We build household robots for a large appliance manufacturer, who sells them under its own name and reopens the price every year.
It wants a middle-priced robot vacuum and mop for flats and family homes, 300,000 a year.

1. It sweeps, vacuums and wet-mops in one pass, to within 30 mm of a room corner. It stops feeding water on carpet and at standstill.
2. It passes under furniture with 105 mm of clear height, and drives and turns between chair legs 400 mm apart. Soft parts may brush against things.
3. It weighs at most 4 kg empty.
4. It crosses door sills of 20 mm, the most that barrier-free building rules allow.
5. It cleans at 0.25 m/s or faster, for 3.3 hours a charge at an average draw of 22 W. It should recharge in four hours.
6. It carries 0.2 kg of dirt, in at least 350 ml, and 240 ml of water. The owner empties, fills and clears it of hair without tools.
7. The suction source gives at least 1,300 Pa.
8. It maps the home and finds its way in the dark, stops at stairs, and feels furniture that it touches from ahead or either side.
9. It uses our existing dock: 20 V, 1 A, two sprung contacts 82 mm apart, 43.5 mm behind the robot's foremost point and meeting it 10.6 mm above the floor.
10. The battery meets IEC 62133.
11. Cost matters in every piece. Motors, cells and bearings should be market types with more than one source.

The maker has moulding, rubber pressing, die casting, sheet-metal, turning, milling, spring and wire shops, electronics assembly, and suppliers for extrusions, foam, textiles, magnets, sintered parts and motors.

---

**What the brief loads onto the robot**

I take 3.2 kg as the estimated empty mass. With 0.2 kg of dirt and 0.24 kg of water, the weight is 3.64 × 9.81 = 36 N. Half of that, 18 N, is the worst steady load on one drive wheel. The energy needed is 22 W × 3.3 h = 73 Wh. The hard cases are the 20 mm sill, a stair edge at full speed, and hair in anything that turns.

**A round body, because it must turn between chair legs**

A square body cleans corners better, but its diagonal must pass the 400 mm gap as it turns, so its side could be only 400 / √2 = 283 mm. A disc needs hardly more room to turn than to drive. I choose 350 mm, which leaves 25 mm a side, or 18 mm in a turn on the spot, as the axle lies 7 mm behind the middle.

A disc stays 175 × (√2 − 1) = 72 mm from a corner. Two side brushes, turning at 150 rpm, reach about 51 mm past the rim and leave about 21 mm, or 25 mm with the nose square to a wall.

**Seeing in the dark within 105 mm**

A camera is flatter, but needs light. A laser range finder works in the dark, and it must stand above the deck to see all round. The deck is at 75 mm, the scanning slot runs from 76.5 to 84 mm, and the cap ends at 93 mm. A 0.5 W motor turns the head at 300 rpm through a round belt. The head needs 0.003 N m × 31 rad/s = 0.1 W, and runs on one 6804 bearing.

**The wheel arm is its own gearbox**

A motor in line with the axle would reach 26.5 mm further inboard and cut into the dirt bin. I put it ahead of the wheel, on the pivot of a trailing arm, with three spur stages in line along the arm. The arm is 54.1 mm long and the ratio is 46/12 × 48/12 × 42/12 = 53.7.

At 84 rpm the 68 mm wheel runs at 0.30 m/s. Rated torque is 0.15 N m, so with 73% gear efficiency the motor gives 1.3 / 0.73 = 1.8 W; it is rated at 4 W. At the 0.5 N m peak the last mesh carries 0.5 / 0.0168 = 30 N, about 24 MPa at the root of the acetal wheel's teeth. Two sintered bushes carry the steel axle. With 18 N on the wheel, the inner one takes 18 × 22.5 / 17.5 = 23 N.

The wheel can drop 25 mm. A spring, chosen for an estimated 16 N, pulls 25 mm above the pivot and presses the wheel down with 16 × 25 / 54 = 7.4 N. The rest of the wheel's load holds the arm against a rib of the top shell. A fixed wheel would hang in the air just after a 20 mm sill, while the tail still rested on it.

**Getting over a sill**

The nose is ramped at 30 degrees from 20.3 mm high, and the flat belly clears 10 mm. The caster's cup is a shallow dome for the same reason.

The main brush must stay on the floor and still pass the sill. Fixed to the chassis, it would lift the robot on deep pile. It hangs in a frame that floats 5 mm up and 2 mm down, and the guard's front rises at 37 degrees so that a sill lifts the frame.

The roller turns at 1,200 rpm through 56/12 × 36/20 = 8.4:1. Its 0.05 N m is 6.3 W, or 7.8 W at the motor with 81% efficiency, against 10 W rated. A 6802 bearing carries the driven end and a 685 the idle end.

**Dirt forward of the fan, water behind it**

Air goes from the roller's hood through a silicone bellows into the bin, then through a pleated filter to a bought 25 W blower, and out through a foam wall and slots in the flank. A fan ahead of the bin would have to pass the dirt. A rubber flap shuts the bin's inlet when the draught stops.

A wick would be cheaper than a pump, but keeps wetting at standstill. A diaphragm pump of up to 4 ml a minute feeds three nozzles over the cloth. Spread over the whole run, the tank gives 240 / 198 = 1.2 ml a minute. A self-closing valve shuts the tank as it is drawn out.

**Battery, dock and wiring**

Four 18650 cells would give half the run. Eight, as 4S2P, give 14.4 V × 5.2 Ah = 75 Wh. The pack has its own protection board and lies low, between caster and roller.

One main board carries the charger, the drivers for wheels, roller and side brushes, the power switch and the button's switch; the blower has its own driver. The dock's lead has the board's only three-way plug, so its 20 V does not fit the two-way 14.4 V outlets of roller and brushes. The roller's plug alone has a pitch of 3 mm, so it can't be swapped with a side brush's, which has 2 mm. With one type for both, a brush motor jammed by hair could have the roller's 2 A limit in place of its own 0.4 A, and overheat. The wheel cables reach the arms close to their pivots, where the swing moves them least. A silicone hose runs from the pump to a channel under the chassis, which feeds the nozzles.

**Stairs and furniture**

Six downward sensors watch for edges. The front pair looks 27 mm ahead of the trailing caster's contact, which is 90 ms at 0.3 m/s. The bumper gives 4 mm. Its light barriers stand at 35 degrees, so a knock from straight ahead cuts them after 1.7 / cos 35° = 2.1 mm. The remaining 1.9 mm passes in 6 ms, so infrared eyes behind the bumper's window must slow the robot first.

**Moulding 300,000 a year**

At this volume nearly every rigid piece of our own is injection moulded. Chassis, shells and gear cases are ABS, with walls mostly of 2 to 2.5 mm and draft on the deep ones. The chassis forms the wells for bin, battery, caster and wheels in one piece, and needs two slides for the slots in its flanks. Bin and tank are polycarbonate, and the bin is clear, so that the owner sees how full it is. Gears are acetal running against nylon, with 0.28 module of backlash for scatter and for the nylon's swelling. Seals are pressed silicone or cut foam. One guard latch serves both sides; the wheel cases are handed and need a tool each.

**Order of assembly and service**

Wheel modules, roller module, lidar and tank are built on the bench. The wheels go into the chassis from above and the roller module from below. Pump, fan, board, lidar and bumper follow. The top shell carries no wire and simply closes down. The battery plugs in from below, behind a cover with eight screws. The owner lifts out the bin, pulls the tank by its catch, and takes off guard, roller and side brushes by hand.

**Check against the brief**

1. One pass: met, as the cloth follows the roller. Corners: 25 mm left by geometry for sweeping; to be tested, as bristles bend. The mop plate stays 175 × √2 − 165 = 82 mm away, a miss if the 30 mm covers mopping; the buyer must say, and the mop would have to swing out. Stopping the water: to be tested; the pump's valves must hold 49 mm of head at standstill. The damp cloth still touches carpet unless the owner removes it.
2. Height and width: met, 93 of 105 mm, and 2 × 182 = 364 of 400 mm in a turn.
3. Mass: estimated at 3.2 kg; to be weighed.
4. Sill: to be tested. The ramp fades toward the flanks and is gone 19 degrees off the nose, where the edge is 15 mm high, so the control must square the robot up to a 20 mm sill. Its edge meets the tyre at acos(14 / 34) = 66 degrees, too steep for friction alone: run-up and tread must be worked out, or the wheel enlarged.
5. Speed: met, 0.30 m/s. Run: to be tested. A new pack gives 75 / 22 = 3.4 h at that average, only 3% over the target; if it falls short, larger cells are needed. The fan alone takes 25 W at full power, so this is not a full-power figure. Recharge: missed. 5.2 Ah at 1 A takes over five hours, about six with the final taper. Even without losses, the dock's 20 W would need 75 / 20 = 3.75 h before the taper. So before release the buyer must choose between about six hours and a stronger dock supply. The charger would then be set to match, and the time and the heat in charger and contacts tested. The model doesn't have this change yet: it still has the 20 W dock and the 1 A charge.
6. Dirt: met by gross volume, about 430 ml against 350 ml; how full it packs is to be tested. Water: about 5,100 mm² × 47 mm = 240 ml, with no margin, to be measured; the tank must grow by any shortfall. Emptying, filling and clearing roller, side brushes and caster by hand: met. Hair behind the drive wheels: open, as their hubs are screwed on; they need a hair guard or a quick release.
7. Suction: met by the fan's rating, 1,500 Pa against 1,300 Pa.
8. Mapping, stairs and touch: to be tested.
9. Dock: met, with pads 2 × 41 = 82 mm apart, 175 − 131.5 = 43.5 mm back and 11 − 0.4 = 10.6 mm up, for 20 V, 1 A.
10. IEC 62133: to be tested.
11. Market types: met for cells, bearings and the can motors; second sources for the blower and the side brushes' gear motors are still to be found. Price: not costed.

One more point stays open. Above an estimated 0.17 to 0.2 N m a wheel, still to be tested, traction on the trailing arms begins to lift the body, and the drivers allow 0.5 N m. A lift of 12 mm would jam it under furniture, so the torque limit or the pivot must come down.

design.py (build123d, millimetres) builds the pieces and their assembly, and ends with product, the parts list, where each made piece names the folder of its shop programs. Its other words: bodies: what moves as one, the first standing still; joins: how the copies of a body hold; joints: a tree, each at 0 in the pose drawn; stops: copies that meet at the end of a range; couples: gears, screws, belts and cables; followers: pushed along until they touch; rolls: how it runs on the floor; springs: their two ends; cables: drawn only; order: each copy with the way it comes from, and how far; show: about six seconds of the product at work; along: threaded on before the wire is fixed; bends: pressed aside as the other moves; limbs: a latch, tab or flap that bends as part of its piece; yearly: how many are made in a year; spec: the ratings, loads, sizes and flows of such a product; drives: what moves each axis; tools: tool points with their payload. Part 1 of 4:

FILE: design.py
"""Round robot vacuum and mop with a lidar turret. The nose points to -y, and +x is the robot's left."""
import functools
import math

from build123d import *


# Moulding
WALL = 2
DRAFT = 0.5
RIB = 2.4  # root of a tall wall that tapers on both sides
PLAY = 0.25
SEAT, GRIP = 3, 2.5  # depth of a shallow seat, and of the straight part of a deep one
TIGHT, PIN_TIGHT = 0.09, 0.02  # interference of a moulded press fit, and of a thin pin that shoulders hold
GLUE = 0.1
BIG, SMALL = 2.9, 2.2  # thread-forming screws
PILOT = {BIG: 2.3, SMALL: 1.75}
CLEAR = {BIG: 3.3, SMALL: 2.6}
BOSS = {BIG: 6.4, SMALL: 5.2}

# Envelope and levels
RADIUS = 175
HEIGHT = 93
BELLY = 10
RAMP_FROM, RAMP_TO = 143, 163
FLOOR, FLOOR_TOP = 16, 18.5
FLANK_TOP = 61.5
ROOF, ROOF_TOP = 69, 71.5
PANEL, DECK = 72.8, 75
GAP = 2.5  # half the gap between bumper and body
NOSE_RADIUS, NOSE = 166.6, (0, 1.8)  # the chassis behind the bumper
COVER_NOSE, COVER_CHIN = 165, -161.6
SILL, SILL_RAMP = 20, 30  # the highest threshold, and the angle at which the nose rides up on it
ROOF_NOSE = 142.5
VENT_LEVELS = [25 + 4.5 * k for k in range(5)]
VENT_HEIGHT, VENT_FROM, VENT_TO = 2.2, 12, 112
VENT_RIBS = (42, 80)

# Deck, lid, turret and button
PANEL_HALF, PANEL_CORNER = 152.5, 163
SEAM, SEAM_GAP = -71, 0.8
TURRET = (0, SEAM)
CAP_HALF, COLLAR_HALF, OPENING_HALF, BADGE_HALF = 37.5, 40.5, 43.5, 35.5
SQUARENESS = 1.075  # reach of a rounded square's corner over its half width
SLOT_FROM, SLOT_TO = 76.5, 84
BADGE_THICK = 1.2
BUTTON, BUTTON_HALF, BUTTON_RING = (-62, -96), 9.2, 1.2
BUTTON_TRAVEL, BUTTON_FOOT = 1.2, PANEL - 2.2
LAMPS = [(side * (BUTTON_HALF + BUTTON_RING / 2), 1.8) for side in (1, -1)]  # from the button's middle
HINGE_X, HINGE_Y, HINGE_Z, HINGE_WIDTH = 103.5, -81, 71, 14
HINGE_NECK, HINGE_BAR, HINGE_PIN, HINGE_ROOT, HINGE_TAIL = 11, 6, 3, 19, 22
HINGE_RELIEF = 1.6  # either side of the tail, which passes the plug at the board's edge
LID_OPEN = 100  # past centre, so that the lid stays open on a slope; a push of 10.5 N on it tips the robot
LID_PAD = (21, 55, 1)  # half width, length and height of the wedge that spreads a hinge's load
HINGE_FOOT = PANEL - LID_PAD[2] + 0.4
LID_MAGNET, LID_MAGNET_AT, LID_MAGNET_GAP = (6, 2), (0, 134), 0.3  # a pair that holds the lid shut with about 5 N
SWITCH, SWITCH_SIZE, SWITCH_TRAVEL, SLIDER = (-70.5, -67.5), (17, 9), 8, (6, 5)
SWITCH_LEAD, SWITCH_HOLE = (4.7, 0), 1.8
TOOL_Y, TOOL_LENGTH, TOOL_WIDTH, TOOL_THICK, TOOL_FLOOR = 98, 92, 16, 3, 68

# Bumper
BUMPER_TRAVEL, BUMPER_SWAY = 4, 2.8
BUMPER_WAYS = ((0, 0), (BUMPER_SWAY, BUMPER_SWAY), (1, BUMPER_TRAVEL), (-1, BUMPER_TRAVEL), (-BUMPER_SWAY, BUMPER_SWAY))  # corners of its travel: the springs centre it in a V of 90 degrees
GAP_KNEE, GAP_SLANT = 168, 30  # inside the rim the gap to the body slants forward
BUMPER_FLANGE = 147
BUMPER_CREASE = 60.2
BUMPER_INSIDE = 171.2
STRIP, STRIP_SEAT, STRIP_TOP, STRIP_INSIDE = 15.1, 19.8, 21.6, 170.3
WINDOW_FROM, WINDOW_TO, WINDOW_END, WINDOW_RADIUS, WINDOW_THICK = 23.6, 56, -7.2, 173.2, 1
STRIP_CIRCLE, STRIP_ANGLES, STRIP_BOSS_TOP, STRIP_WEB = 168.6, (10, 38, 62), 28.4, 9
EYE_ANGLES, EYE_Z = (-75, -48, -20, 0, 20, 48, 75), 39  # infrared eyes behind the window
GUIDE_PIN, GUIDE_D = (81.5, -129.5), 3.6
BARRIER, BARRIER_ANGLE, BARRIER_GAP, FLAG_TRIP = (86, -110), 35, 8, 1.7  # at the shoulders, so that a knock from ahead or from that side cuts the beam
FLAG_FACES = (-2.4, -0.8)  # across the barrier's gap, so that the flag's sweep is centred in it
BUMP_SPRING_X, BUMP_SPRING_Y, BUMP_SPRING_Z, BUMP_SPRING_LENGTH, BUMP_SPRING_D = 72, -152.5, 26, 18, 7

# Drive wheels: three spur stages in line, from the motor on the arm's pivot to the axle
WHEEL_R, TYRE_X, TYRE_WIDTH, HUB_R = 34, 106, 20, 31.2
TREAD_BLOCKS, TREAD_DEPTH = 20, 1.2
WHEEL_DROP = 25
AXLE_Y = 7  # behind the middle, so that the caster stays loaded with tank and bin full
PINION = 12
STAGES = ((0.5, 46), (0.6, 48), (0.8, 42))  # module and wheel of each stage
SHIFT, BACKLASH = 0.3, 0.28  # in modules: room for moulding scatter and for PA6 to swell
CENTRES = [module * (PINION + teeth) / 2 for module, teeth in STAGES]
ARM = sum(CENTRES)
PIVOT_Z = 38
ARM_ANGLE = math.degrees(math.asin((WHEEL_R - PIVOT_Z) / ARM))
PIVOT_Y = AXLE_Y - ARM * math.cos(math.radians(ARM_ANGLE))
ARM_SWING = ARM_ANGLE - math.degrees(math.asin((WHEEL_R - WHEEL_DROP - PIVOT_Z) / ARM))
CASE_X, CASE_DEPTH = 127.5, 12.5
CASE_NOSE, CASE_TAIL = 13.2, 20.4
SLEEVE_R, JOURNAL_R, SLEEVE_X = 16, 15.8, 101  # the sleeve tapers to its journal
STUB_R = 4
INNER_WALL_X, OUTER_WALL_X = 101.5, 144.5
WELL_FRONT, WELL_REAR, WELL_TOP = AXLE_Y - 43, AXLE_Y + 37.5, ROOF - 0.3
BAFFLE, BAFFLE_FOOT = (PIVOT_Y - 7.8, PIVOT_Y - 6.3), 55.5  # the wall that shuts the well over the motor
LUG_REACH, LUG_R, EAR_REACH = 15.5, 3.2, 25
HOOK_POST, HOOK_FACE, HOOK_WIRE = (134.5, AXLE_Y + 45), 2.4, 1.1
HUB_HEAD, HUB_WEB, HUB_BOSS = 1.8, 3.8, 12.7  # from the wheel's inner face: the screw's seat, the axle's end, the boss's end
AXLE_D, AXLE_SQUARE, AXLE_X, AXLE_LENGTH = 4.95, 3.5, TYRE_X + HUB_WEB, 30.4
AXLE_TAP, AXLE_DRILL = (2, 4), (1.6, 5)  # diameter and depth, for M2
BUSH = (5, 8, 4)
PIN_D, PIN_LENGTH, PIN_FLOOR = 2, 14, 0.5
MOTOR_D, MOTOR_HOLES, MOTOR_PILOT, SHAFT_D, SHAFT_FLAT = 27.7, 8, 8.06, 2, 0.6  # 28 mm can motors with a flatted shaft
BRACKET_FRONT, BRACKET_TOP = PIVOT_Y - 27.5, PIVOT_Z + 2.8
ARCHES = ((JOURNAL_R, SLEEVE_X - 0.15, INNER_WALL_X + RIB + 0.9), (STUB_R, OUTER_WALL_X - 0.1, OUTER_WALL_X + RIB + 0.3))  # radius and width of a bracket's two caps
THRUST_LIP = 1.7  # on the inner cap, against the sleeve's end
BRACKET_SCREWS = ((INNER_WALL_X, PIVOT_Y + 25), (108, PIVOT_Y - 22), (136, PIVOT_Y - 23))
SCREW_GAP = (BRACKET_SCREWS[0][1] - 6.2, BRACKET_SCREWS[0][1] + 3.6)  # the driver's way to the first screw, which the top shell shuts
DROP_SWITCH, DROP_Z, DROP_SIZE = (126.5, PIVOT_Y - 19.4), 55.4, (5.8, 12.8, 6.4)
DROP_LEVER = (2, 9.2, 13)  # its hinge from the switch's middle, its length and its angle at rest
FINGER_REACH, FINGER_ANGLE = 18.3, 150  # the arm's finger that works the switch

# Caster
CASTER = (0, -134)
CASTER_WELL, CASTER_CUP, CASTER_ROOF, CASTER_BOSS_TOP = 25, 23.5, 32, 51.5
CASTER_R, CASTER_WIDTH, CASTER_TRAIL = 10.5, 20, 10
SWIVEL_R, SWIVEL_FOOT, SWIVEL_TOP = 4.5, 30.2, 46  # the bush in which the stem turns
STEM_D, STEM_FOOT, CASTER_AXLE_D, CASTER_AXLE_LENGTH = 4, 22.5, 3, 30
CASTER_NIB_X, CASTER_NIB, CASTER_NIB_GAP = 13.2, 1.2, 2.6  # place, length and gap of the nibs that keep the axle in its seats

# Side brushes
BRUSH, BRUSH_ANGLE = (122, -92), -42
BRUSH_HUB_R, BRUSH_HUB_TOP, BRUSH_SLEEVE, BRUSH_REACH = 15, 12.5, 38, 74
BRUSH_ROOT_Z, BRUSH_DROOP, BRUSH_RECESS = 12, 8.5, 8.4
BRUSH_PEG = 5.5
DISH_R, DISH_TOP, DISH_RING = 45, 13.3, 17.5
SIDE_MOTOR, SIDE_EARS = (-26, -15), ((-5, -21), (-19, 7), (-40, -24))  # from the left brush's axis

# Main roller and its floating frame
ROLLER_Y, ROLLER_Z, ROLLER_R, HOOD_R = -32, 19, 19, 20.3
ROLLER_FROM, ROLLER_TO = -90, 75
ROLLER_BEARING_X = ROLLER_TO + 1.5  # leaves room to tilt the roller out
ROLLER_MID = (ROLLER_FROM + ROLLER_TO) / 2
CORE_R, ROLLER_FLANGE, CHEVRON, ROLLER_SQUARE = 7.5, 12, 3, 10.5
WIRE_OFFSET, WIRE_D, WIRE_END, WIRE_BEND = 28, 1, 6, 2
ROW_FLOOR, ROW_RIB, BRISTLE_THICK, BLADE_THICK = CORE_R + 0.3, 4.6, 1.8, 1.4
ROLLER_STAGES = ((0.5, PINION, 56), (0.7, 20, 36))
ROLLER_CENTRES = [module * (a + b) / 2 for module, a, b in ROLLER_STAGES]
TRAIN_ANGLE = 61
GEARBOX_X, FRAME_END = 81, 95.5
ARM_THICK = 2.5
IDLE_FLANGE, IDLE_WING = ARM_THICK + 0.1 - FRAME_END, (9, 6)  # half width and height of the idle cap's wings
FLOAT_Y, FLOAT_Z, FLOAT_STUB, FLOAT_STUB_END = 22, 18.7, 2.5, 101
FLOAT_ANGLE, FLOAT_DOWN = 5.3, -2  # the roller rises by 5 and sinks by 2
FLOAT_NOSE, FLOAT_FOOT, FLOAT_NOSE_TOP = -63.5, 15.7, 18.7
FRAME_SCREWS = ((-43, 41.5), (-8, 9.5))  # y and z
GEARBOX_SCREWS = ((-49.5, 24), (-30.5, 54), (-12, 19))  # y and z
CAP_SCREW = (98.8, 30)
GUARD, GUARD_TOP, GUARD_FRONT, GUARD_REAR = 3, 5, -58.8, 11
GUARD_RAMP_FOOT, GUARD_RAMP, GUARD_RAMP_WALL = -49, 37, 2.4  # its front rises into the belly, so that a sill lifts the frame
MOUTH_FRONT, MOUTH_REAR = -47.5, -13
HOOK_OFFSET, HOOK_Z = 54, 20
LATCH_OFFSET, LATCH_Y, LATCH_TRAVEL, LATCH_SPRING = 52, 2, 4, 18
LATCH_SCREWS, LATCH_TIP, LATCH_BITE, LATCH_LEAD_IN = (24.5, 73.5), 85.2, 2.8, 50
BAY_X, BAY_FRONT = 98.2, -60
THROAT_HALF, THROAT_Z, THROAT_HEIGHT, THROAT_Y = 25, 40, 16, -8.6
FOLD_ANGLE = 60  # of the bellows' flanks
CUFF, CUFF_BEAD = 1.2, 2.6  # how far the bellows' cuff and its bead stand out round the throat

# Bin, filter and fan
BIN_HALF, BIN_FRONT, BIN_REAR, BIN_TOP = 84.3, 7, 74, 66.8
WELL_HALF, BIN_WELL_FRONT, BIN_WELL_REAR = 84.6, 5.9, 76.5
BIN_CORNERS, WELL_CORNERS = (5, 13), (4, 15)  # front and rear: the bin goes in one way round only
FLAP_SIZE, FLAP_Z, FLAP_ROOT, FLAP_OPEN = (56, 25, 0.5), 42.5, 6, 70
COVER_SEAL = (59.5, 61.5)
BIN_SNAP_X, BIN_SNAP_Z, BIN_LUG_Z = 64, 62, 54
HANDLE_HALF, HANDLE_Y, HANDLE_Z, HANDLE_THICK, HANDLE_PIN, HANDLE_REACH, HANDLE_ARM = 55, 40, 70.6, 3.6, 1.5, 28, 5.5
HANDLE_SOCKET = HANDLE_HALF - 4.5
FILTER_HALF, FILTER_Z, FILTER_HEIGHT = 50, 42, 34
AIR_WINDOW, SEAL_LEAD_IN = 13.5, (1.2, 2.2)  # half the height of the well's window, and the bevels that ease the filter's seal past its edges
FAN, FAN_Z, PLENUM_TOP = (0, 119), 33, 31
FAN_SCREWS = ((-37, 112), (-27, 146), (27, 146))
DUCT_SCREW, DUCT_TOP = (30, 100), FILTER_Z + FILTER_HEIGHT / 2 + 3
DUCT_FRONT = BIN_WELL_REAR + RIB + 1.4  # squeezes 2 mm of foam by 30%
EXHAUST_X, EXHAUST_Y, EXHAUST_Z, EXHAUST_LENGTH, EXHAUST_SIZE = 41, 96, 46, 36, (18, 28)
MUFFLER_X, MUFFLER_THICK = 111.5, 4  # a foam wall across the chamber that the duct blows into

# Tank, pump and mop plate
TANK_BAY_X, TANK_BAY_Y, BULGE_HALF, BULGE_REAR, BULGE_R = 127, 108, 58, 155, 22
TANK_TOP, TANK_LID_TOP = 59, 61.2
CATCH_HALF, CATCH_Y, CATCH_Z, CATCH_TRAVEL = 20.5, 170.3, 40, 3
CATCH_SEAT = 16.5
FILLER, FILLER_R, FILLER_ANGLE = (97, 124.5), 8, 140
PLUG_TAB, PLUG_STUD, STUD_D = (17, 4.5), -16.5, 3  # along the plug's strap
VALVE_X, VALVE_Z, VALVE_D = -96, 27, 8
VALVE_Y, POPPET_TIP, POPPET_LIFT, PUMP_SPIGOT = TANK_BAY_Y + 0.6, -5, 2, 11
PUMP_Y, PUMP_SCREWS = 88, ((-108, 92), (-58, 90))
DRIP_Y, DRIP_PITCH = 61, 60
NIPPLE, HOSE, SPIGOT = (VALVE_X, DRIP_Y), (4, 6), 4.4
RAIL_FOOT, RAIL_FLOOR = 12.4, 13.8
PICKUP_Y = 130
MOP, MOP_R, MOP_HALF, MOP_TONGUE, MOP_FRONT, MOP_SHOULDER = 5, 165, 129, 97, 22, 44
MOP_CLIP, MOP_SLOT, MOP_LEDGE = (73, 117), (6.4, 8), 20
HOOK_TAPE = (138, 159.5)
HEM_Y, HEM_WIDTH, HEM_SLIT, HEM_Z = 39.5, 5, 1.6, (6, 8.5)  # the channel for the cloth's corded hem
HEM_BRIDGES, HEM_BRIDGE = (16, 50, 84), 12

# Lidar
LIDAR_BASE, LIDAR_BEARING_Z, LIDAR_DISC, BELT_Z = 60, 63, 72.5, 66.5
LIDAR_RIM, LIDAR_PULLEY, BELT_CORD = 28, 4.75, 1.5  # radii at the belt's middle
LIDAR_MOTOR, LIDAR_MOTOR_HOLES = (-47, 29), 8.5  # from the turret's axis
LIDAR_SCREWS = ((26, -25), (36, 4))
LIDAR_PLUG = (13, 7)  # the room that its plug and leads need in front of the board's socket
HEAD_SCREW, LIDAR_SLOTS, ANGLE_SENSOR = 20, 15, 22.1
VANE, INDEX_VANE = 12, 6  # degrees; the one narrow vane marks the head's zero

# Electrics
BATTERY_Y, BATTERY_LENGTH, BATTERY_SIDE, BATTERY_ROOF = -82.5, 135, 38, 50.2
PACK_PLUG, PACK_PLUG_SIZE, PACK_SOCKET = (52, -90), (13, 5, 4.5), (17, 9, 7)
SOCKET_FLANGE, SOCKET_PANEL = 1.2, 3
BOARD_Z, BOARD_THICK = 58, 1.6
BOARD_EDGE = ((43, -106), (43, -62), (96, -62), (96, -107), (33, -151))  # the left half
BOARD_SCREWS = ((64, -82), (-64, -82), (16, -128), (-16, -128), (0, -146))
PAD, PAD_SIZE, PAD_Z, PAD_THICK, PAD_TAB = (41, -131.5), (22, 12), 11, 0.4, 6
CARPET, CARPET_D = (40, -115.5), 11
CLIFFS, CLIFF_SIZE = ((46.3, -151), (156.5, -30), (145.5, 71)), (28, 7)
SPEAKER, SPEAKER_D, SPEAKER_HIGH = (-122, 75), 28, 6
MAGNET, BIN_MAGNET, MOP_MAGNET, BIN_SENSOR = (10, 2), (-74.5, 38), (120, 80), (-90.3, 38)
HALL_SIZE, BIN_SENSOR_Z = (6, 8, 3), 63
BUMPER_LEAD_X, LOOM_X, CORRIDOR_X = 14, 150, 99  # the wires' ways
# The board's sockets: side of the robot, edge of the board, run along that edge, and height of the mouth
SOCKETS = {
    "battery": (1, 1, PACK_PLUG[0] - BOARD_EDGE[1][0], 3.2), "roller": (1, 1, 21, 2.4), "fan": (1, 1, 30.5, 2.4), "lidar": (-1, 1, 10, 2.1),
    "pads": (1, 3, 45, 2.4), "bumper": (1, 4, BOARD_EDGE[4][0] - BUMPER_LEAD_X, 2.1),
    **{f"{hand} {name}": (side, *place) for hand, side in (("left", 1), ("right", -1)) for name, place in (("wheel", (1, 44.2, 2.4)), ("flank", (2, 32.5, 2.1)), ("brush", (3, 23.5, 2.4)), ("nose", (3, 58, 2.1)))},
}

# Screws of the shells: the left one of each pair
COVER_SCREWS = ((63, -129), (88, -69), (145.5, -52), (125, 54))
COVER_SEAT = 14
COVER_PEG = (0, 40)
SHELL_SCREWS = ((62, -117), (84, -86), (160, 24), (106, 58), (133, 94))
SHELL_SEAT = 52
DECK_SCREWS = ((25, -132), (84, -98))
DECK_SEAT = 65
SIDES = (1, -1)


# Sketches and features that many pieces share

def polar(reach, angle, about=(0, 0)):
    return (about[0] + reach * math.cos(math.radians(angle)), about[1] + reach * math.sin(math.radians(angle)))


def pairs(*points):
    """Each point and its mirror image on the right side."""
    return [(side * x, y) for x, y in points for side in SIDES]


def both(*shapes):
    """Each shape and its mirror image on the right side."""
    return [copy for shape in shapes for copy in (shape, shape.mirror(Plane.YZ))]


def outline(*corners):
    """A polygon; a third number rounds that corner."""
    points, ends, edges = [Vector(*c[:2]) for c in corners], [], []
    for k, corner in enumerate(corners):
        here, radius = points[k], sum(corner[2:])
        back, ahead = (points[k - 1] - here).normalized(), (points[(k + 1) % len(points)] - here).normalized()
        half = math.radians(back.get_angle(ahead)) / 2
        run = radius / math.tan(half)
        ends.append((here + back * run, here + ahead * run))
        if radius:
            edges.append(Edge.make_three_point_arc(ends[-1][0], here + (back + ahead).normalized() * (radius / math.sin(half) - radius), ends[-1][1]))
    edges += [Edge.make_line(a[1], b[0]) for a, b in zip(ends, ends[1:] + ends[:1]) if (a[1] - b[0]).length > 1e-6]
    face = Face(Wire.combine(edges)[0])
    return face if face.normal_at().Z > 0 else -face


def rect(x0, x1, y0, y1, radius=0):
    return outline((x0, y0, radius), (x1, y0, radius), (x1, y1, radius), (x0, y1, radius))


def oblong(width, height, radius=0, at=(0, 0)):
    return rect(at[0] - width / 2, at[0] + width / 2, at[1] - height / 2, at[1] + height / 2, radius)


def disc(radius, at=(0, 0)):
    return Face(Wire.make_circle(radius, Plane((*at, 0))))


def discs(diameter, points):
    return [disc(diameter / 2, at) for at in points]


def hull(*circles):
    """The outline that a belt would take round these circles (centre, radius), counterclockwise."""
    ways = [math.degrees(math.atan2(b[1] - a[1], b[0] - a[0]) - math.acos((r - s) / math.dist(a, b))) for (a, r), (b, s) in zip(circles, circles[1:] + circles[:1])]
    edges = []
    for k, (centre, radius) in enumerate(circles):
        start, (next_centre, next_radius) = ways[k - 1], circles[(k + 1) % len(circles)]
        edges.append(Edge.make_three_point_arc(*(polar(radius, start + (ways[k] - start) % 360 * t, centre) for t in (0, 0.5, 1))))
        edges.append(Edge.make_line(polar(radius, ways[k], centre), polar(next_radius, ways[k], next_centre)))
    return Face(Wire(edges))


def squircle(half, at=(0, 0), corner=None):
    """A very full rounded square of eight tangent arcs."""
    corner = corner or half * SQUARENESS
    small = 0.72 * half
    inset = (corner - small) / math.sqrt(2)
    large = ((half - inset) ** 2 + inset ** 2 - small ** 2) / (2 * (half - inset - small))
    x, y = polar(large, math.degrees(math.asin(inset / (large - small))), (half - large, 0))
    quarter = [Edge.make_three_point_arc((x, -y), (half, 0), (x, y)), Edge.make_three_point_arc((x, y), polar(corner, 45), (y, x))]
    return Face(Wire([edge.rotate(Axis.Z, 90 * k).translate((*at, 0)) for k in range(4) for edge in quarter]))


def sector(inner, outer, start, end):
    arcs = [Edge.make_three_point_arc(*(polar(r, a) for a in (start, (start + end) / 2, end))) for r in (outer, inner)]
    return Face(Wire.combine([*arcs, *(Edge.make_line(polar(inner, a), polar(outer, a)) for a in (start, end))])[0])


def ahead_of(y):
    return rect(-200, 200, -200, y)


def behind(y):
    return rect(-200, 200, y, 200)


def prisms(sketch, z0, z1, draft=0.0, plane=Plane.XY):
    """The sketch, true to size at z0, drawn to z1 and narrowing on the way by its draft."""
    solids = []
    for face in [f for part in (sketch if isinstance(sketch, list) else [sketch]) for f in part.faces()]:
        solid = Solid.extrude(face.translate((0, 0, z0)), (0, 0, z1 - z0))
        if draft:
            walls = [f for f in solid.faces() if abs(f.normal_at().Z) < 0.5]
            solid = solid.draft(walls, Plane((0, 0, z0), z_dir=(0, 0, z1 - z0)), draft)
        solids.append(solid.moved(Location(plane)))
    return solids


def prism(sketch, z0, z1, draft=0.0, plane=Plane.XY):
    return prisms(sketch, z0, z1, draft, plane)[0]


def pad(sketch, root, tip, draft=DRAFT, plane=Plane.XY):
    """Adds the sketch from its root to its tip."""
    add(prisms(sketch, root, tip, draft, plane))


def pocket(sketch, floor, mouth, draft=DRAFT, plane=Plane.XY):
    """Cuts the sketch, true to size at its floor and widening toward its mouth."""
    add(prisms(sketch, floor, mouth, -draft, plane), mode=Mode.SUBTRACT)


def block(sketch, z0, z1, plane=Plane.XY):
    pad(sketch, z0, z1, 0, plane)


def pierce(sketch, z0, z1, plane=Plane.XY):
    pocket(sketch, z0, z1, 0, plane)


def pilots(screw, points, floor, mouth, plane=Plane.XY):
    """Cored holes for thread-forming screws."""
    add(prisms(discs(PILOT[screw], points), mouth, floor, DRAFT, plane), mode=Mode.SUBTRACT)


def seat(sketch, floor, mouth, plane=Plane.XY):
    """A seat that grips: straight at its floor, and opening toward its mouth."""
    grip = floor + math.copysign(GRIP, mouth - floor)
    pierce(sketch, floor, grip, plane)
    pocket(sketch, grip, mouth, 1.5, plane)


def tight(diameter, at=(0, 0), by=TIGHT):
    """The bore that grips a shaft or ring of this diameter."""
    return disc((diameter - by) / 2, at)


def turned(*profile, at=(0, 0)):
    """A solid of revolution about z through corners (radius, z)."""
    return Solid.revolve(outline(*profile).moved(Location(Plane.XZ)), 360, Axis.Z).rotate(Axis.Z, 90).translate((*at, 0))


ACROSS = Plane.YZ  # sketches in y and z, drawn along x
ALONG = Plane((0, 0, 0), x_dir=(-1, 0, 0), z_dir=(0, 1, 0))  # sketches in -x and z, drawn along y


def spur(module, teeth, shift=0.0, gap_first=False):
    """Involute teeth of 20 degrees, with a tooth or a gap on the x axis."""
    pitch, pressure = module * teeth / 2, math.radians(20)
    base, tip, root = pitch * math.cos(pressure), pitch + module * (1 + min(shift, 0.2)), pitch - module * (1.25 - shift)
    involute = lambda a: math.tan(a) - a
    half = lambda r: math.degrees((math.pi / 2 + 2 * shift * math.tan(pressure) - BACKLASH / 2) / teeth + involute(pressure) - involute(math.acos(min(base / r, 1))))
    radii, edges = (root, (root + tip) / 2, tip), []
    for k in range(teeth):
        middle = 360 * (k + gap_first / 2) / teeth
        rise, fall = [polar(r, middle - half(r)) for r in radii], [polar(r, middle + half(r)) for r in radii[::-1]]
        edges += [Edge.make_three_point_arc(*rise), Edge.make_line(rise[2], fall[0]), Edge.make_three_point_arc(*fall), Edge.make_line(fall[2], polar(root, middle + 360 / teeth - half(root)))]
    return Face(Wire(edges))


def flatted_shaft(less=0.0):
    return disc((SHAFT_D - less) / 2) & rect(-SHAFT_D, SHAFT_FLAT - less / 2, -SHAFT_D, SHAFT_D)


def on_rim(sketch, at):
    """The sketch laid along the rim at this place."""
    return sketch.rotate(Axis.Z, math.degrees(math.atan2(at[1], at[0])) + 90).translate((*at, 0))


def shifted(point, by):
    return (point[0] + by[0], point[1] + by[1])


def under_ramp(y, z, angle, front=-200):
    """Side view of all that lies under a ramp, which passes through (y, z) and rises toward the nose as far as front."""
    slope = math.tan(math.radians(angle))
    return outline((front, -1), (y + (z + 1) / slope, -1), (front, z + (y - front) * slope))


def across(sketch):
    return prism(sketch, -200, 200, plane=ACROSS)


# Places that follow from the sizes
STRIP_SCREWS = pairs(*(polar(STRIP_CIRCLE, angle - 90) for angle in STRIP_ANGLES))
POST_ANGLES = (-90, 30, 150)
TURRET_POSTS = [polar(reach, angle, TURRET) for reach, angle in zip((CAP_HALF - 2.5, CAP_HALF - 0.5, CAP_HALF - 0.5), POST_ANGLES)]
LIDAR_POSTS = [shifted(at, TURRET) for at in pairs(*LIDAR_SCREWS)]
SIDE_SCREWS = pairs(*(shifted(at, BRUSH) for at in SIDE_EARS))
PIVOT = (PIVOT_Y, PIVOT_Z)
TRAIN = [polar(sum(CENTRES[:k]), ARM_ANGLE, PIVOT) for k in range(4)]  # motor, first gear, second gear, axle
LUG_ANGLE = 180 + math.degrees(math.asin(LUG_R / LUG_REACH)) + ARM_SWING  # the lug meets the bracket at full drop
LUG, EAR = polar(LUG_REACH, LUG_ANGLE, PIVOT), polar(EAR_REACH, 90, PIVOT)
SPRING_FROM, SPRING_TO = EAR[0] - (BOSS[SMALL] + HOOK_WIRE) / 2, HOOK_POST[1] + HOOK_FACE + HOOK_WIRE / 2  # its hooks bear on the far sides of ear and post
CASE_SCREWS = [LUG, EAR, polar(CASE_TAIL + 1.4, 25, TRAIN[3])]
WHEEL_MOTOR_SCREWS = [polar(MOTOR_HOLES, ARM_ANGLE + turn, PIVOT) for turn in (90, -90)]
ROLLER = (ROLLER_Y, ROLLER_Z)
ROLLER_STEP, ROLLER_MOTOR = polar(ROLLER_CENTRES[1], TRAIN_ANGLE, ROLLER), polar(sum(ROLLER_CENTRES), TRAIN_ANGLE, ROLLER)
ROLLER_MOTOR_SCREWS = [polar(MOTOR_HOLES, TRAIN_ANGLE + turn, ROLLER_MOTOR) for turn in (90, -90)]
FLOAT = (FLOAT_Y, FLOAT_Z)
FLOAT_STOP, FLOAT_REST = (FLOAT_Z + (z - FLOAT_Z) * math.cos(math.radians(angle)) + (FLOAT_Y - FLOAT_NOSE) * math.sin(math.radians(angle)) for z, angle in ((FLOAT_NOSE_TOP, FLOAT_ANGLE), (FLOAT_FOOT, FLOAT_DOWN)))
BOARD_TOP = BOARD_Z + BOARD_THICK
HOOD = GUARD_TOP + 0.2
DRIPS = [(k * DRIP_PITCH, DRIP_Y) for k in (-1, 0, 1)]


# Chassis and shells

def tank_bay(grow=0.0):
    """Plan of the rear bay, which the fan's housing bulges into."""
    half, front, bulge = TANK_BAY_X + grow, TANK_BAY_Y - grow, BULGE_HALF - grow
    return outline((-half, 200), (-half, front), (-bulge, front), (-bulge, BULGE_REAR - grow, BULGE_R - grow), (bulge, BULGE_REAR - grow, BULGE_R - grow), (bulge, front), (half, front), (half, 200))


def keyed(half, front, rear, corners, grow):
    small, large = (radius + grow for radius in corners)
    return outline((-half - grow, front - grow, small), (half + grow, front - grow, small), (half + grow, rear + grow, large), (-half - grow, rear + grow, large))


def bin_well(grow=0.0):
    return keyed(WELL_HALF, BIN_WELL_FRONT, BIN_WELL_REAR, WELL_CORNERS, grow)


def seal_lead_in(edge, way, half):
    """The bevel along an edge of the well's rear wall that faces up (1) or down (-1)."""
    deep, high = SEAL_LEAD_IN
    return prism(outline((BIN_WELL_REAR - deep, edge - 2 * way * high), (BIN_WELL_REAR + deep, edge), (BIN_WELL_REAR - deep, edge)), -half, half, plane=ACROSS)


def sill_ramp(back=0.0, lift=0.0):
    """What a threshold sweeps out under the nose; the fixed nose lies back by the bumper's travel."""
    return across(under_ramp(0.7 - RADIUS + back, SILL + 0.3 + lift, SILL_RAMP, -RADIUS - 1))


def guide_window(at, radius):
    """The bumper's window round a fixed pin."""
    return hull(*((shifted(at, (-x, -y)), radius) for x, y in BUMPER_WAYS))


def boss_notch(at, radius):
    """The room that a boss of the bumper and its web need."""
    corners = [(BUMPER_SWAY, -STRIP_WEB), *BUMPER_WAYS[1:], (-BUMPER_SWAY, -STRIP_WEB)]
    return hull(*((shifted(at, corner), radius) for corner in corners))


def gap_plan(y):
    """All that lies behind the gap between bumper and body, moved to y."""
    inner = (ROOF_NOSE - 10, y - (GAP_KNEE - ROOF_NOSE + 10) * math.tan(math.radians(GAP_SLANT)))
    left = [inner, (GAP_KNEE, y), (200, y), (200, 200)]
    return outline(*left, *((-x, y) for x, y in left[::-1]))


def speaker_hooks(grow=0.0):
    """Plan of the windows under the two hooks that hold the speaker."""
    return [oblong(5 + grow, 1.6 + grow, 0, shifted(SPEAKER, (0, end * (SPEAKER_D / 2 - 0.7 - grow / 2)))) for end in SIDES]


def battery_well(grow=0.0):
    return oblong(BATTERY_LENGTH + 1 + 2 * grow, BATTERY_SIDE + 0.6 + 2 * grow, 0.8 + grow, (0, BATTERY_Y))


def plug_window(grow=0.0):
    return oblong(PACK_SOCKET[0] + 0.2 + 2 * grow, PACK_SOCKET[1] + 0.2 + 2 * grow, 0, PACK_PLUG)


def gallery(radius):
    """Plan of the channel that leads the pump's water to the drip nozzles."""
    return hull((NIPPLE, radius), (DRIPS[-1], radius))


def pad_plinth(grow=0.0):
    return oblong(PAD_SIZE[0] + 7 + 2 * grow, PAD_SIZE[1] + 5 + 2 * grow, 3 + grow, PAD) - disc(9 - grow, shifted(PAD, (0, PAD_SIZE[1] / 2 + 9.5)))


def cliff_windows(length, width):
    return [on_rim(oblong(length, width, 1), at) for at in pairs(*CLIFFS)]


def vent_blades():
    """The slots of the left flank, as the mould's slide forms them."""
    slots = prisms([rect(VENT_FROM, VENT_TO, z - VENT_HEIGHT / 2, z + VENT_HEIGHT / 2, 1) for z in VENT_LEVELS], 120, 180, plane=ACROSS)
    return [slot - prism(disc(RADIUS - 3), 0, ROOF) for slot in slots]

def make_chassis():
    nose, saddle = NOSE, PIVOT_Z
    with BuildPart() as chassis:
        block(((disc(NOSE_RADIUS, nose) & ahead_of(GAP)) + (disc(RADIUS) & behind(GAP))) - tank_bay(), FLOOR, FLOOR_TOP)
        # Flanks, tank bay and the wall behind the bumper
        inside = ((disc(RADIUS - RIB) & behind(GAP + RIB)) + rect(RIB - NOSE_RADIUS + 0.5, NOSE_RADIUS - RIB - 0.5, 0, 20)) - (tank_bay(RIB) + both(rect(BULGE_HALF, RADIUS, TANK_BAY_Y - RIB, RADIUS)))
        niches = both(rect(TANK_BAY_X - 1, RADIUS, TANK_BAY_Y, RADIUS) & disc(RADIUS - RIB))
        pad((disc(RADIUS) & behind(GAP)) - tank_bay() - inside - niches, FLOOR_TOP, FLANK_TOP)
        pad((disc(NOSE_RADIUS, nose) - disc(NOSE_RADIUS - RIB, nose)) & ahead_of(GAP + 1.5), FLOOR_TOP, ROOF - 0.1)
        pierce(rect(-BULGE_HALF - 1, BULGE_HALF + 1, TANK_BAY_Y + 2, 170), TANK_TOP, ROOF)
        pad(both(*(oblong(6, 1.8, 0, (math.sqrt(RADIUS ** 2 - y ** 2) - 4.8, y)) for y in VENT_RIBS)), FLOOR_TOP, VENT_LEVELS[-1] + 5)
        add(both(*vent_blades()), mode=Mode.SUBTRACT)
        # Wells for the bin, the battery and the caster
        pad(bin_well(RIB) - bin_well(), FLOOR_TOP, ROOF - 0.1)
        pad(battery_well(RIB), FLOOR_TOP, BATTERY_ROOF + WALL)
        pad(disc(CASTER_WELL + WALL, CASTER), FLOOR_TOP, CASTER_ROOF + WALL)
        pad(disc(SWIVEL_R + RIB, CASTER), CASTER_ROOF + WALL, CASTER_BOSS_TOP)
        pad(plug_window(3.3), BATTERY_ROOF + WALL, BATTERY_ROOF + SOCKET_PANEL)
        # Wheel wells, walled up to the roof behind their brackets, with the arms' saddles and the springs' posts
        well = lambda wall: outline((INNER_WALL_X + RIB - wall, PIVOT_Y - 21.6 - wall), (OUTER_WALL_X - 2.5 + wall / 2, PIVOT_Y - 21.6 - wall), (OUTER_WALL_X + wall, PIVOT_Y - 19 - wall / 2),
                                    (OUTER_WALL_X + wall, WELL_REAR + wall), (INNER_WALL_X + RIB - wall, WELL_REAR + wall))
        pad(both(well(RIB) - well(0)), FLOOR_TOP, WELL_TOP)
        pocket(both(rect(INNER_WALL_X - 1, OUTER_WALL_X + RIB + 0.2, PIVOT_Y - 24.5, PIVOT_Y + 9.3) + rect(INNER_WALL_X - 1, TYRE_X, PIVOT_Y, SCREW_GAP[1])), saddle, ROOF)
        pocket(both(oblong(9.2, 6, 0, (HOOK_POST[0], WELL_REAR + 1))), EAR[1] - 4.6, ROOF)
        pad(both(oblong(RIB, 15, 0, shifted(HOOK_POST, (0, 1)))), FLOOR_TOP, EAR[1] - 4.8)
        pad(both(oblong(3.2, 2 * HOOK_FACE + 0.8, 1, HOOK_POST)), FLOOR_TOP, ROOF - 0.3)
        # The exhaust chamber's two bulkheads and its guides for the muffler; forks that guide the wires past the wheels
        bulkhead = (EXHAUST_X + EXHAUST_LENGTH - 12, EXHAUST_Y)
        pad(rect(bulkhead[0], bulkhead[0] + RIB, BIN_WELL_REAR + 1, EXHAUST_Y + 11), FLOOR_TOP, DUCT_TOP - WALL)
        pocket(oblong(10, EXHAUST_SIZE[0] + 0.4, 0, bulkhead), EXHAUST_Z - EXHAUST_SIZE[1] / 2 + 0.1, ROOF)
        pad(rect(WELL_HALF + 1, INNER_WALL_X + 1.5, WELL_REAR - 4, WELL_REAR - 4 + RIB), FLOOR_TOP, WELL_TOP)
        pad([rect(x, x + WALL, y, y + 4.5) for x in (MUFFLER_X - WALL, MUFFLER_X + MUFFLER_THICK) for y in (WELL_REAR + 1, TANK_BAY_Y - 5.5)], FLOOR_TOP, SHELL_SEAT)
        forks = pairs((LOOM_X, 0), (LOOM_X, 40))
        pad([oblong(8.4, RIB, 0, at) for at in forks], FLOOR_TOP, 58)
        for places, low, top in ((forks, 48.4, 58), ([(CORRIDOR_X, WELL_REAR - 4 + RIB / 2)], 60.6, WELL_TOP)):
            pocket([oblong(2.9, RIB, 0, at) for at in places], low, top)
        # Screw wells, posts and bosses
        pad(discs(10.6, pairs(*SHELL_SCREWS)), FLOOR_TOP, SHELL_SEAT + WALL)
        pad(discs(BOSS[BIG], pairs(*COVER_SCREWS)), FLOOR_TOP, COVER_SEAT + 11.5)
        pad(discs(BOSS[BIG], pairs(*BRACKET_SCREWS)), FLOOR_TOP, saddle)
        pad(discs(BOSS[BIG], FAN_SCREWS), FLOOR_TOP, FAN_Z)
        pad(discs(BOSS[BIG], SIDE_SCREWS), FLOOR_TOP, FLOOR_TOP + 7.5)
        pad(discs(BOSS[SMALL], LIDAR_POSTS), BATTERY_ROOF + WALL, LIDAR_BASE)
        pad(discs(BOSS[SMALL], BOARD_SCREWS[:2]), BATTERY_ROOF + WALL, BOARD_Z)
        pad(discs(BOSS[SMALL] + 0.4, BOARD_SCREWS[2:]), CASTER_ROOF + WALL, BOARD_Z)
        pad(discs(BOSS[SMALL], [*pairs(DUCT_SCREW), *PUMP_SCREWS]), FLOOR, FLOOR - 3.5)
        pad(discs(BOSS[SMALL], pairs(CAP_SCREW)), FLOOR_TOP, FLOOR_TOP + 5)
        pad(disc(SPIGOT / 2 + 0.05, NIPPLE), FLOOR_TOP, FLOOR_TOP + 8)
        block(gallery(2.15) - gallery(1.3), FLOOR, FLOOR - 0.8)
        # Seats for sensors, speaker and bumper springs
        cup = disc(SPEAKER_D / 2 + 1.6, SPEAKER) - oblong(8, 2 * SPEAKER_D, 0, SPEAKER)
        pad([*cliff_windows(CLIFF_SIZE[0] + 3.2, CLIFF_SIZE[1] + 3.2), cup, oblong(HALL_SIZE[0] + 2.4, HALL_SIZE[1] + 2.4, 0, MOP_MAGNET)], FLOOR_TOP, FLOOR_TOP + SEAT, 0)
        pad([oblong(7.4, RIB, 0, shifted(BIN_SENSOR, (0.7, end * 4.4))) for end in SIDES], FLOOR_TOP, BIN_SENSOR_Z + HALL_SIZE[2])
        pierce(oblong(HALL_SIZE[0] + GLUE, HALL_SIZE[1] + GLUE, 0, BIN_SENSOR), BIN_SENSOR_Z, ROOF)
        spring_end = BUMP_SPRING_Y + BUMP_SPRING_LENGTH
        cradle = oblong(BUMP_SPRING_D + 4, 9, 0, (BUMP_SPRING_X, spring_end - 2.5)) - oblong(BUMP_SPRING_D + 0.4, 20, 0, (BUMP_SPRING_X, spring_end - 10))
        pad(both(cradle), FLOOR_TOP, BUMP_SPRING_Z + 5)
        pad(both(oblong(WALL, 8, 0, (BUMP_SPRING_X, spring_end - 3))), FLOOR_TOP, BUMP_SPRING_Z - BUMP_SPRING_D / 2 - 0.1)
        # The two posts that guide and stop the bumper, each tied to the wall
        pad(both(disc(GUIDE_D / 2 + 0.45, GUIDE_PIN) + on_rim(oblong(RIB, 11, 0, (0, -5.5)), GUIDE_PIN)), FLOOR_TOP, ROOF - 0.1)
        add([turned((0, ROOF - 1), (GUIDE_D / 2, ROOF - 1), (GUIDE_D / 2, ROOF_TOP - 0.3), (GUIDE_D / 2 - 0.8, ROOF_TOP + 0.8), (0, ROOF_TOP + 0.8), at=at) for at in pairs(GUIDE_PIN)])
        # Arches over the floating frame's pivots and noses
        pad(both(rect(FRAME_END + 0.5, INNER_WALL_X + 1, FLOAT_Y - 4.8, FLOAT_Y + 4.8)), FLOOR_TOP, FLOAT_Z + FLOAT_STUB + 2.2)
        pad(both(rect(FRAME_END - 5, FRAME_END + 2.5, FLOAT_NOSE - 3, BAY_FRONT)), FLOOR_TOP, FLOAT_STOP + WALL)
        pad([*both(pad_plinth()), disc(2.6, COVER_PEG)], FLOOR, PAD_Z)
        # Hollows from below
        pocket(battery_well(), BATTERY_ROOF, FLOOR)
        pierce(plug_window(1.55), BATTERY_ROOF, BATTERY_ROOF + SOCKET_FLANGE)
        add(sill_ramp(BUMPER_TRAVEL, 0.2), mode=Mode.SUBTRACT)
        pocket(disc(CASTER_WELL - 0.2, CASTER), CASTER_ROOF, FLOOR)
        pocket(discs(6.2, pairs(*SHELL_SCREWS)), SHELL_SEAT, FLOOR)
        pocket(discs(2.4, BOARD_SCREWS[2:]), BOARD_Z - 8.5, CASTER_ROOF)
        pocket(discs(2.6, pairs(*BRACKET_SCREWS)), saddle - 11, FLOOR)
        pocket(both(rect(FRAME_END - 3, FRAME_END + 0.5, FLOAT_NOSE - 1, BAY_FRONT + 1)), FLOAT_STOP, FLOOR)
        arch = outline((FLOAT_Y - FLOAT_STUB - PLAY, FLOOR - 1), (FLOAT_Y + FLOAT_STUB + PLAY, FLOOR - 1), (FLOAT_Y + FLOAT_STUB + 0.15, FLOAT_Z + FLOAT_STUB + 0.15, FLOAT_STUB), (FLOAT_Y - FLOAT_STUB - 0.15, FLOAT_Z + FLOAT_STUB + 0.15, FLOAT_STUB))
        add(both(prism(arch, FRAME_END, FLOAT_STUB_END + PLAY, plane=ACROSS)), mode=Mode.SUBTRACT)
        # Openings in the floor
        roller_bay = rect(-BAY_X, BAY_X, BAY_FRONT, BIN_WELL_FRONT - RIB) + both(rect(FRAME_END - 3, FRAME_END + 0.5, 0, FLOAT_Y + 5))
        wheel_bay = rect(INNER_WALL_X + RIB + 1, OUTER_WALL_X, WELL_FRONT, WELL_REAR) + rect(CASE_X - 1, OUTER_WALL_X - 1.8, PIVOT_Y, 0)
        pierce([roller_bay, *both(wheel_bay), *cliff_windows(CLIFF_SIZE[0] - 3, CLIFF_SIZE[1] - 1.6), *discs(12, pairs(BRUSH)), disc((CARPET_D + GLUE) / 2, CARPET), *speaker_hooks()], FLOOR, FLOOR_TOP)
        pierce([*cliff_windows(*(size + GLUE for size in CLIFF_SIZE)), disc((SPEAKER_D + GLUE) / 2, SPEAKER), oblong(HALL_SIZE[0] + GLUE, HALL_SIZE[1] + GLUE, 0, MOP_MAGNET)], FLOOR_TOP, FLOOR_TOP + SEAT)
        r, catch = SPEAKER_D / 2 + 0.1, FLOOR_TOP + SPEAKER_HIGH + 0.05
        hook = prism(outline((r, FLOOR_TOP), (r + 1.3, FLOOR_TOP), (r + 1.1, catch + 2), (r + 0.2, catch + 2), (r - 0.6, catch), (r, catch)), -2.5, 2.5, plane=ACROSS)
        add([hook.rotate(Axis.Z, turn).translate((*SPEAKER, 0)) for turn in (0, 180)])
        pocket(both(pad_plinth(-WALL)), PAD_Z + WALL, FLOOR_TOP)
        pocket(disc(2.4, COVER_PEG), FLOOR_TOP - 0.6, FLOOR_TOP)  # room for the bin's sprue mark
        pocket(disc(1.1, COVER_PEG), PAD_Z + 2.5, FLOOR_TOP, 1)
        pierce(both(*(oblong(1.4, PAD_TAB + 0.6, 0, (PAD[0] + end * (PAD_SIZE[0] / 2 + 0.3), PAD[1])) for end in SIDES)), PAD_Z, PAD_Z + WALL)
        # Notches in the walls: air, water, wires and the bumper's bosses
        pocket(oblong(2 * THROAT_HALF + 3, 6, 0, (0, BIN_WELL_FRONT - 1)), THROAT_Z - THROAT_HEIGHT / 2 - 1.5, ROOF)
        pocket(oblong(2 * FILTER_HALF - 6, 6, 0, (0, BIN_WELL_REAR + 1)), FILTER_Z - AIR_WINDOW, ROOF)
        add(seal_lead_in(FILTER_Z - AIR_WINDOW, 1, FILTER_HALF - 3), mode=Mode.SUBTRACT)
        pocket(oblong(12, 6, 0, (VALVE_X, TANK_BAY_Y - 1)), VALVE_Z - 6, ROOF)
        pocket([boss_notch(at, 3.3) for at in STRIP_SCREWS], FLOOR, ROOF)
        pocket(both(oblong(BUMP_SPRING_D + 1.6 + 2 * BUMPER_SWAY, 14, 0, (BUMP_SPRING_X, BUMP_SPRING_Y + 4))), FLOOR_TOP, ROOF)
        pocket(oblong(16, 8, 0, (BUMPER_LEAD_X, nose[1] - NOSE_RADIUS + 1)), EYE_Z + 8, ROOF)
        pocket([on_rim(oblong(9, 7), polar(NOSE_RADIUS - 0.5, math.degrees(math.atan2(y - nose[1], x)), nose)) for x, y in SIDE_SCREWS[:2]], FLOOR_TOP + 7.5, ROOF)
        pierce(plug_window(), BATTERY_ROOF, BATTERY_ROOF + SOCKET_PANEL)
        for radius, x in ((JOURNAL_R, INNER_WALL_X), (STUB_R, OUTER_WALL_X)):
            add(both(prism(disc(radius + 0.15, PIVOT), x - 0.5, x + RIB + 0.5, plane=ACROSS)), mode=Mode.SUBTRACT)
        # Holes
        pierce(discs(CLEAR[BIG], pairs(*SHELL_SCREWS)), SHELL_SEAT, SHELL_SEAT + WALL)
        pocket(disc(SWIVEL_R - 0.05, CASTER), CASTER_BOSS_TOP, CASTER_ROOF)
        pocket(disc(0.9, NIPPLE), FLOOR_TOP + 8, FLOOR)
        holes = prisms(discs(PILOT[BIG], pairs(*COVER_SCREWS)), FLOOR, COVER_SEAT + 10.2, DRAFT)
        for screw, points, top, depth in ((BIG, pairs(*BRACKET_SCREWS), saddle, 9), (BIG, FAN_SCREWS, FAN_Z, 14), (BIG, SIDE_SCREWS, FLOOR_TOP + 7.5, 8.2), (SMALL, LIDAR_POSTS, LIDAR_BASE, 7),
                                          (SMALL, BOARD_SCREWS, BOARD_Z, 5.6), (SMALL, [*pairs(DUCT_SCREW), *PUMP_SCREWS], FLOOR_TOP, 5.5), (SMALL, pairs(CAP_SCREW), FLOOR + 5.5, 5.5)):
            holes += prisms(discs(PILOT[screw], points), top, top - depth, DRAFT)
        add(holes, mode=Mode.SUBTRACT)
    return chassis.part


def belly(lift=0.0):
    """All that lies above the underside: flat, rising toward the rim, and dished over each side brush, with a sunken ring round its hub."""
    rim = FLOOR - WALL + lift
    hollow = ((DISH_R + 1, BELLY - 0.5), (DISH_R - 3, BELLY + 1.1, 8), (DISH_RING, DISH_TOP), (DISH_RING - 0.3, DISH_TOP + 0.5), (0, DISH_TOP + 0.5))
    dish = turned((0, 0), (DISH_R + 1, 0), *((r, z + lift, *rounding) for r, z, *rounding in hollow), at=BRUSH)
    return turned((0, BELLY + lift), (RAMP_FROM, BELLY + lift), (RAMP_TO, rim), (RADIUS + 5, rim), (RADIUS + 5, 45), (0, 45)).cut(*both(dish))


def make_bottom_cover():
    with BuildPart() as cover:
        plan = ((disc(COVER_NOSE) & ahead_of(GAP) & behind(COVER_CHIN)) + (disc(RADIUS - 0.2) & behind(GAP))) - tank_bay()
        block(plan, BELLY, FLOOR)
        add(belly(WALL), mode=Mode.SUBTRACT)
        block(plan & ahead_of(COVER_CHIN + 5), BELLY, FLOOR)
        add(sill_ramp(BUMPER_TRAVEL), mode=Mode.SUBTRACT)
        pad(discs(10.4, pairs(*COVER_SCREWS)), BELLY, FLOOR, 2)
        rests = both(rect(FRAME_END - 4, FRAME_END + 1.5, FLOAT_NOSE - 1, BAY_FRONT + 1))  # for the floating frame's noses
        block(rests, BELLY, FLOAT_REST)
        pierce(rests, FLOAT_REST, FLOOR)
        pad([oblong(150, 1.4, 0, (0, y)) for y in (30, 80)], BELLY + WALL, FLOOR, 1)  # ribs under the bin
        add(belly(), mode=Mode.INTERSECT)
        block(outline((GUARD_REAR + 3, BELLY), (GUARD_REAR + 6, BELLY - 1.5), (MOP_FRONT - 2, BELLY - 1.5), (MOP_FRONT - 1, BELLY)), -MOP_TONGUE, MOP_TONGUE, ACROSS)  # shields the mop plate's edge
        pocket(discs(6.4, pairs(*COVER_SCREWS)), COVER_SEAT, BELLY - 1, 2)
        wheel = outline((TYRE_X - 1.5, WELL_FRONT - 2.5, 2), (OUTER_WALL_X + 0.5, WELL_FRONT - 2.5, 2), (OUTER_WALL_X + 0.5, AXLE_Y + 25, 2), (CASE_X + 1, AXLE_Y + 25, 2), (CASE_X + 1, WELL_REAR, 3), (TYRE_X - 1.5, WELL_REAR, 3))
        caster = disc(CASTER_WELL, CASTER) + both(pad_plinth(0.3), oblong(10, 10, 0, (CASTER_WELL, PAD[1])))
        eyes = [on_rim(oblong(12.4, 6.4, 2, (end * 7.5, 0)) + oblong(6, 4), at) for at in pairs(*CLIFFS) for end in SIDES]
        pierce([rect(-BAY_X, BAY_X, BAY_FRONT, GUARD_REAR + 2.5, 1.5), *both(wheel), caster, *eyes, disc(CARPET_D / 2 + 0.9, CARPET), *discs(18, pairs(BRUSH)), *discs(4.2, DRIPS), disc(2.7, COVER_PEG), *discs(CLEAR[BIG], pairs(*COVER_SCREWS))], 0, FLOOR + 1)
        pierce(discs(9, STRIP_SCREWS[2:]), 0, FLOOR)
    return cover.part


def make_drip_rail():
    """Welded under the chassis; its nozzles are fine enough to fill the channel before they drip."""
    with BuildPart() as rail:
        pad(gallery(3.8), FLOOR, RAIL_FOOT, 1)
        block(discs(3.2, DRIPS), RAIL_FOOT, BELLY + 0.1)
        pierce(gallery(2.2), RAIL_FLOOR, FLOOR)
        pierce(discs(1, DRIPS), BELLY, RAIL_FLOOR)
    return rail.part


def rim_corners():
    """The raised rim that runs round bumper and top shell, from its outer top edge inward."""
    return [(RADIUS - 1.1, DECK, 1), (RADIUS - 5.2, DECK, 0.6), (RADIUS - 6.7, ROOF_TOP)]


def tool_recess(grow=0.0):
    """With room for a finger at one end."""
    return oblong(TOOL_LENGTH + 0.6 + 2 * grow, TOOL_WIDTH + 0.6 + 2 * grow, 3 + grow, (0, TOOL_Y)) + oblong(28 + 2 * grow, 12 + 2 * grow, 3 + grow, (-TOOL_LENGTH / 2, TOOL_Y))


def tool_slits(inner, outer, length=24):
    """Slits either side of the two springy strips of wall that carry the nibs over the tool."""
    return [oblong(length, outer - inner, 0, (0, TOOL_Y + end * (TOOL_WIDTH / 2 + 0.3 + (inner + outer) / 2))) for end in SIDES]


def make_top_shell():
    tongue = THROAT_Z + THROAT_HEIGHT / 2 + 1.5
    with BuildPart() as shell:
        add(turned((0, ROOF), (RADIUS - 5.4, ROOF), (RADIUS - 5.2, FLANK_TOP), (RADIUS - 0.2, FLANK_TOP), *rim_corners(), (0, ROOF_TOP)))
        add(turned((RADIUS - 6, FLANK_TOP - 1), (RADIUS - 2.2, FLANK_TOP - 1), (RADIUS - 3.2, PANEL), (RADIUS - 4.4, PANEL), (RADIUS - 6, ROOF)) & prism(behind(GAP + WALL), 0, DECK), mode=Mode.SUBTRACT)
        pierce(disc(RADIUS + 1) - gap_plan(GAP) - disc(ROOF_NOSE), 0, DECK + 1)
        # Walls that close the tank bay and the notches of the bin well and the wheel wells
        pad((tank_bay(WALL) - tank_bay()) & disc(RADIUS - 7), ROOF, FLANK_TOP)
        pad(oblong(2 * THROAT_HALF + 2.8, WALL, 0, (0, BIN_WELL_FRONT - 1.3)), ROOF, tongue)
        pad(oblong(2 * FILTER_HALF - 6.2, WALL, 0, (0, BIN_WELL_REAR + 1.15)), ROOF, FILTER_Z + AIR_WINDOW)
        add([seal_lead_in(FILTER_Z + AIR_WINDOW, -1, FILTER_HALF), seal_lead_in(ROOF_TOP, 1, FILTER_HALF + 4).translate((0, 0.4, 0))], mode=Mode.SUBTRACT)
        pad(both(rect(INNER_WALL_X + 0.2, INNER_WALL_X + RIB - 0.2, SCREW_GAP[0] + 0.2, SCREW_GAP[1] - 0.1)), ROOF, tongue)
        pocket(both(oblong(TYRE_WIDTH + 2, 24, 0, (TYRE_X + TYRE_WIDTH / 2, AXLE_Y))), ROOF + 0.8, ROOF, 30)  # room for grit in the tread
        # Bosses, cups for the deck's screws, hinge saddles, tool recess, the magnet's cup and the lid's rests
        pad(discs(BOSS[BIG], pairs(*SHELL_SCREWS)), ROOF, SHELL_SEAT + WALL)
        pad(discs(9.6, pairs(*DECK_SCREWS)), ROOF, DECK_SEAT)
        slot = lambda rear: rect(HINGE_X - HINGE_WIDTH / 2 - PLAY, HINGE_X + HINGE_WIDTH / 2 + PLAY, HINGE_Y - 9, HINGE_Y + rear)
        saddle = rect(HINGE_X - HINGE_WIDTH / 2 - 4.6, HINGE_X + HINGE_WIDTH / 2 + 4.6, HINGE_Y - 3.7, HINGE_Y + HINGE_TAIL + 3.5) - slot(HINGE_TAIL + 1.5)
        pad([tool_recess(WALL), *both(saddle)], ROOF, TOOL_FLOOR - WALL)
        cup = PANEL - LID_MAGNET[1] - LID_MAGNET_GAP
        pad(disc(LID_MAGNET[0] / 2 + 3, LID_MAGNET_AT), ROOF, cup - LID_MAGNET[1] - 1.4)
        pierce(disc(LID_MAGNET[0] / 2 + 1.8, LID_MAGNET_AT), cup, ROOF_TOP)
        pierce(disc((LID_MAGNET[0] + GLUE) / 2, LID_MAGNET_AT), cup - LID_MAGNET[1], cup)
        block(squircle(BUTTON_HALF + 3.4, BUTTON), ROOF, ROOF - 1.6)
        pad(both(rect(CASE_X + 0.1, CASE_X + 2.5, AXLE_Y - 12, AXLE_Y + 12)), ROOF, WHEEL_R + CASE_TAIL)  # each arm bears on this rib, right over its axle
        pierce(squircle(BUTTON_HALF + 1.5, BUTTON), BUTTON_FOOT - BUTTON_TRAVEL, ROOF_TOP)
        block(discs(5, pairs((120, 60), (55, 130), (130, -40))), ROOF_TOP, PANEL)
        pocket(discs(5.8, pairs(*DECK_SCREWS)), DECK_SEAT + WALL, ROOF_TOP)
        pocket(tool_recess(), TOOL_FLOOR, ROOF_TOP)
        pierce([*tool_slits(-1.2, 0.03), *tool_slits(1.1, 2.4)], DECK_SEAT, DECK)
        wall, top = TOOL_WIDTH / 2 + 0.3, TOOL_FLOOR + TOOL_THICK
        nib = prism(outline((wall + 0.5, top - 0.3), (wall, top - 0.3), (wall - 0.7, top + 0.4), (wall + 0.1, top + 1.5), (wall + 1, top + 1.5), (wall + 1, top)), -3, 3, plane=ACROSS)
        add([nib.rotate(Axis.Z, turn).translate((0, TOOL_Y, 0)) for turn in (0, 180)])
        pierce(both(oblong(HINGE_WIDTH + 6.6, HINGE_PIN + 0.3, 0, (HINGE_X, HINGE_Y))), HINGE_Z - HINGE_PIN / 2 - 0.1, ROOF_TOP)
        pocket(hull(((-22, PANEL_HALF + 1), 6.5), ((22, PANEL_HALF + 1), 6.5)), ROOF_TOP - 0.8, ROOF_TOP, 45)
        lamps = [oblong(2.4, 4, 0, shifted(at, BUTTON)) for at in LAMPS]
        pierce([bin_well(0.2), disc(LIDAR_RIM + 4, TURRET), oblong(SLIDER[0] + SWITCH_TRAVEL + 1, SLIDER[1] + 1, 1, SWITCH), disc(1.95, BUTTON), *lamps, *both(slot(HINGE_ROOT + 0.5)), *discs(CLEAR[SMALL], [*TURRET_POSTS, *pairs(*DECK_SCREWS)])], DECK_SEAT, DECK)
        pilots(BIG, pairs(*SHELL_SCREWS), ROOF - 0.5, SHELL_SEAT + WALL)
    return shell.part


def panel(half_plane):
    """One part of the gloss top, with its edge eased."""
    with BuildPart() as top:
        block(squircle(PANEL_HALF, corner=PANEL_CORNER), PANEL, DECK)
        chamfer(top.edges().group_by(Axis.Z)[-1], 0.5)
        pierce([half_plane, squircle(OPENING_HALF, TURRET)], PANEL, DECK)
    return top.part


def make_deck_panel():
    with BuildPart() as deck:
        add(panel(behind(SEAM - SEAM_GAP / 2)))
        pad(discs(BOSS[SMALL], pairs(*DECK_SCREWS)), PANEL, DECK_SEAT + WALL)
        block(discs(4, pairs(*(polar(BUMPER_FLANGE + 6.5, angle - 90) for angle in (26, 45)))), PANEL, ROOF_TOP + PLAY)  # these keep the bumper down
        pilots(SMALL, pairs(*DECK_SCREWS), PANEL, DECK_SEAT + WALL)
        pierce(squircle(BUTTON_HALF + BUTTON_RING, BUTTON), PANEL, DECK)
    return deck.part


def make_lid():
    half, length, high = LID_PAD
    with BuildPart() as lid:
        add(panel(ahead_of(SEAM + SEAM_GAP / 2)))
        block((squircle(PANEL_HALF - 8) - squircle(PANEL_HALF - 9.4)) & behind(SEAM + 8), PANEL, PANEL - 1)  # stiffening rib
        # A wedge over each hinge, with a seat that locates its foot for welding, and the magnet's ring
        wedge = outline((SEAM + 1.2, PANEL), (SEAM + 2.4, PANEL - high), (SEAM + 25, PANEL - high), (SEAM + length, PANEL))
        sides = outline((HINGE_X - half, PANEL), (HINGE_X - half + 4, PANEL - high), (HINGE_X + half - 4, PANEL - high), (HINGE_X + half, PANEL))
        add(both(across(wedge) & prism(sides, 0, RADIUS, plane=Plane.XZ)))
        pierce(both(rect(HINGE_X - HINGE_WIDTH / 2 - 0.05, HINGE_X + HINGE_WIDTH / 2 + 0.05, SEAM, HINGE_Y + HINGE_ROOT + 0.05)), PANEL - high, HINGE_FOOT)
        block(disc(LID_MAGNET[0] / 2 + 1.2, LID_MAGNET_AT) - disc((LID_MAGNET[0] + GLUE) / 2, LID_MAGNET_AT), PANEL, PANEL - LID_MAGNET[1])
    return lid.part
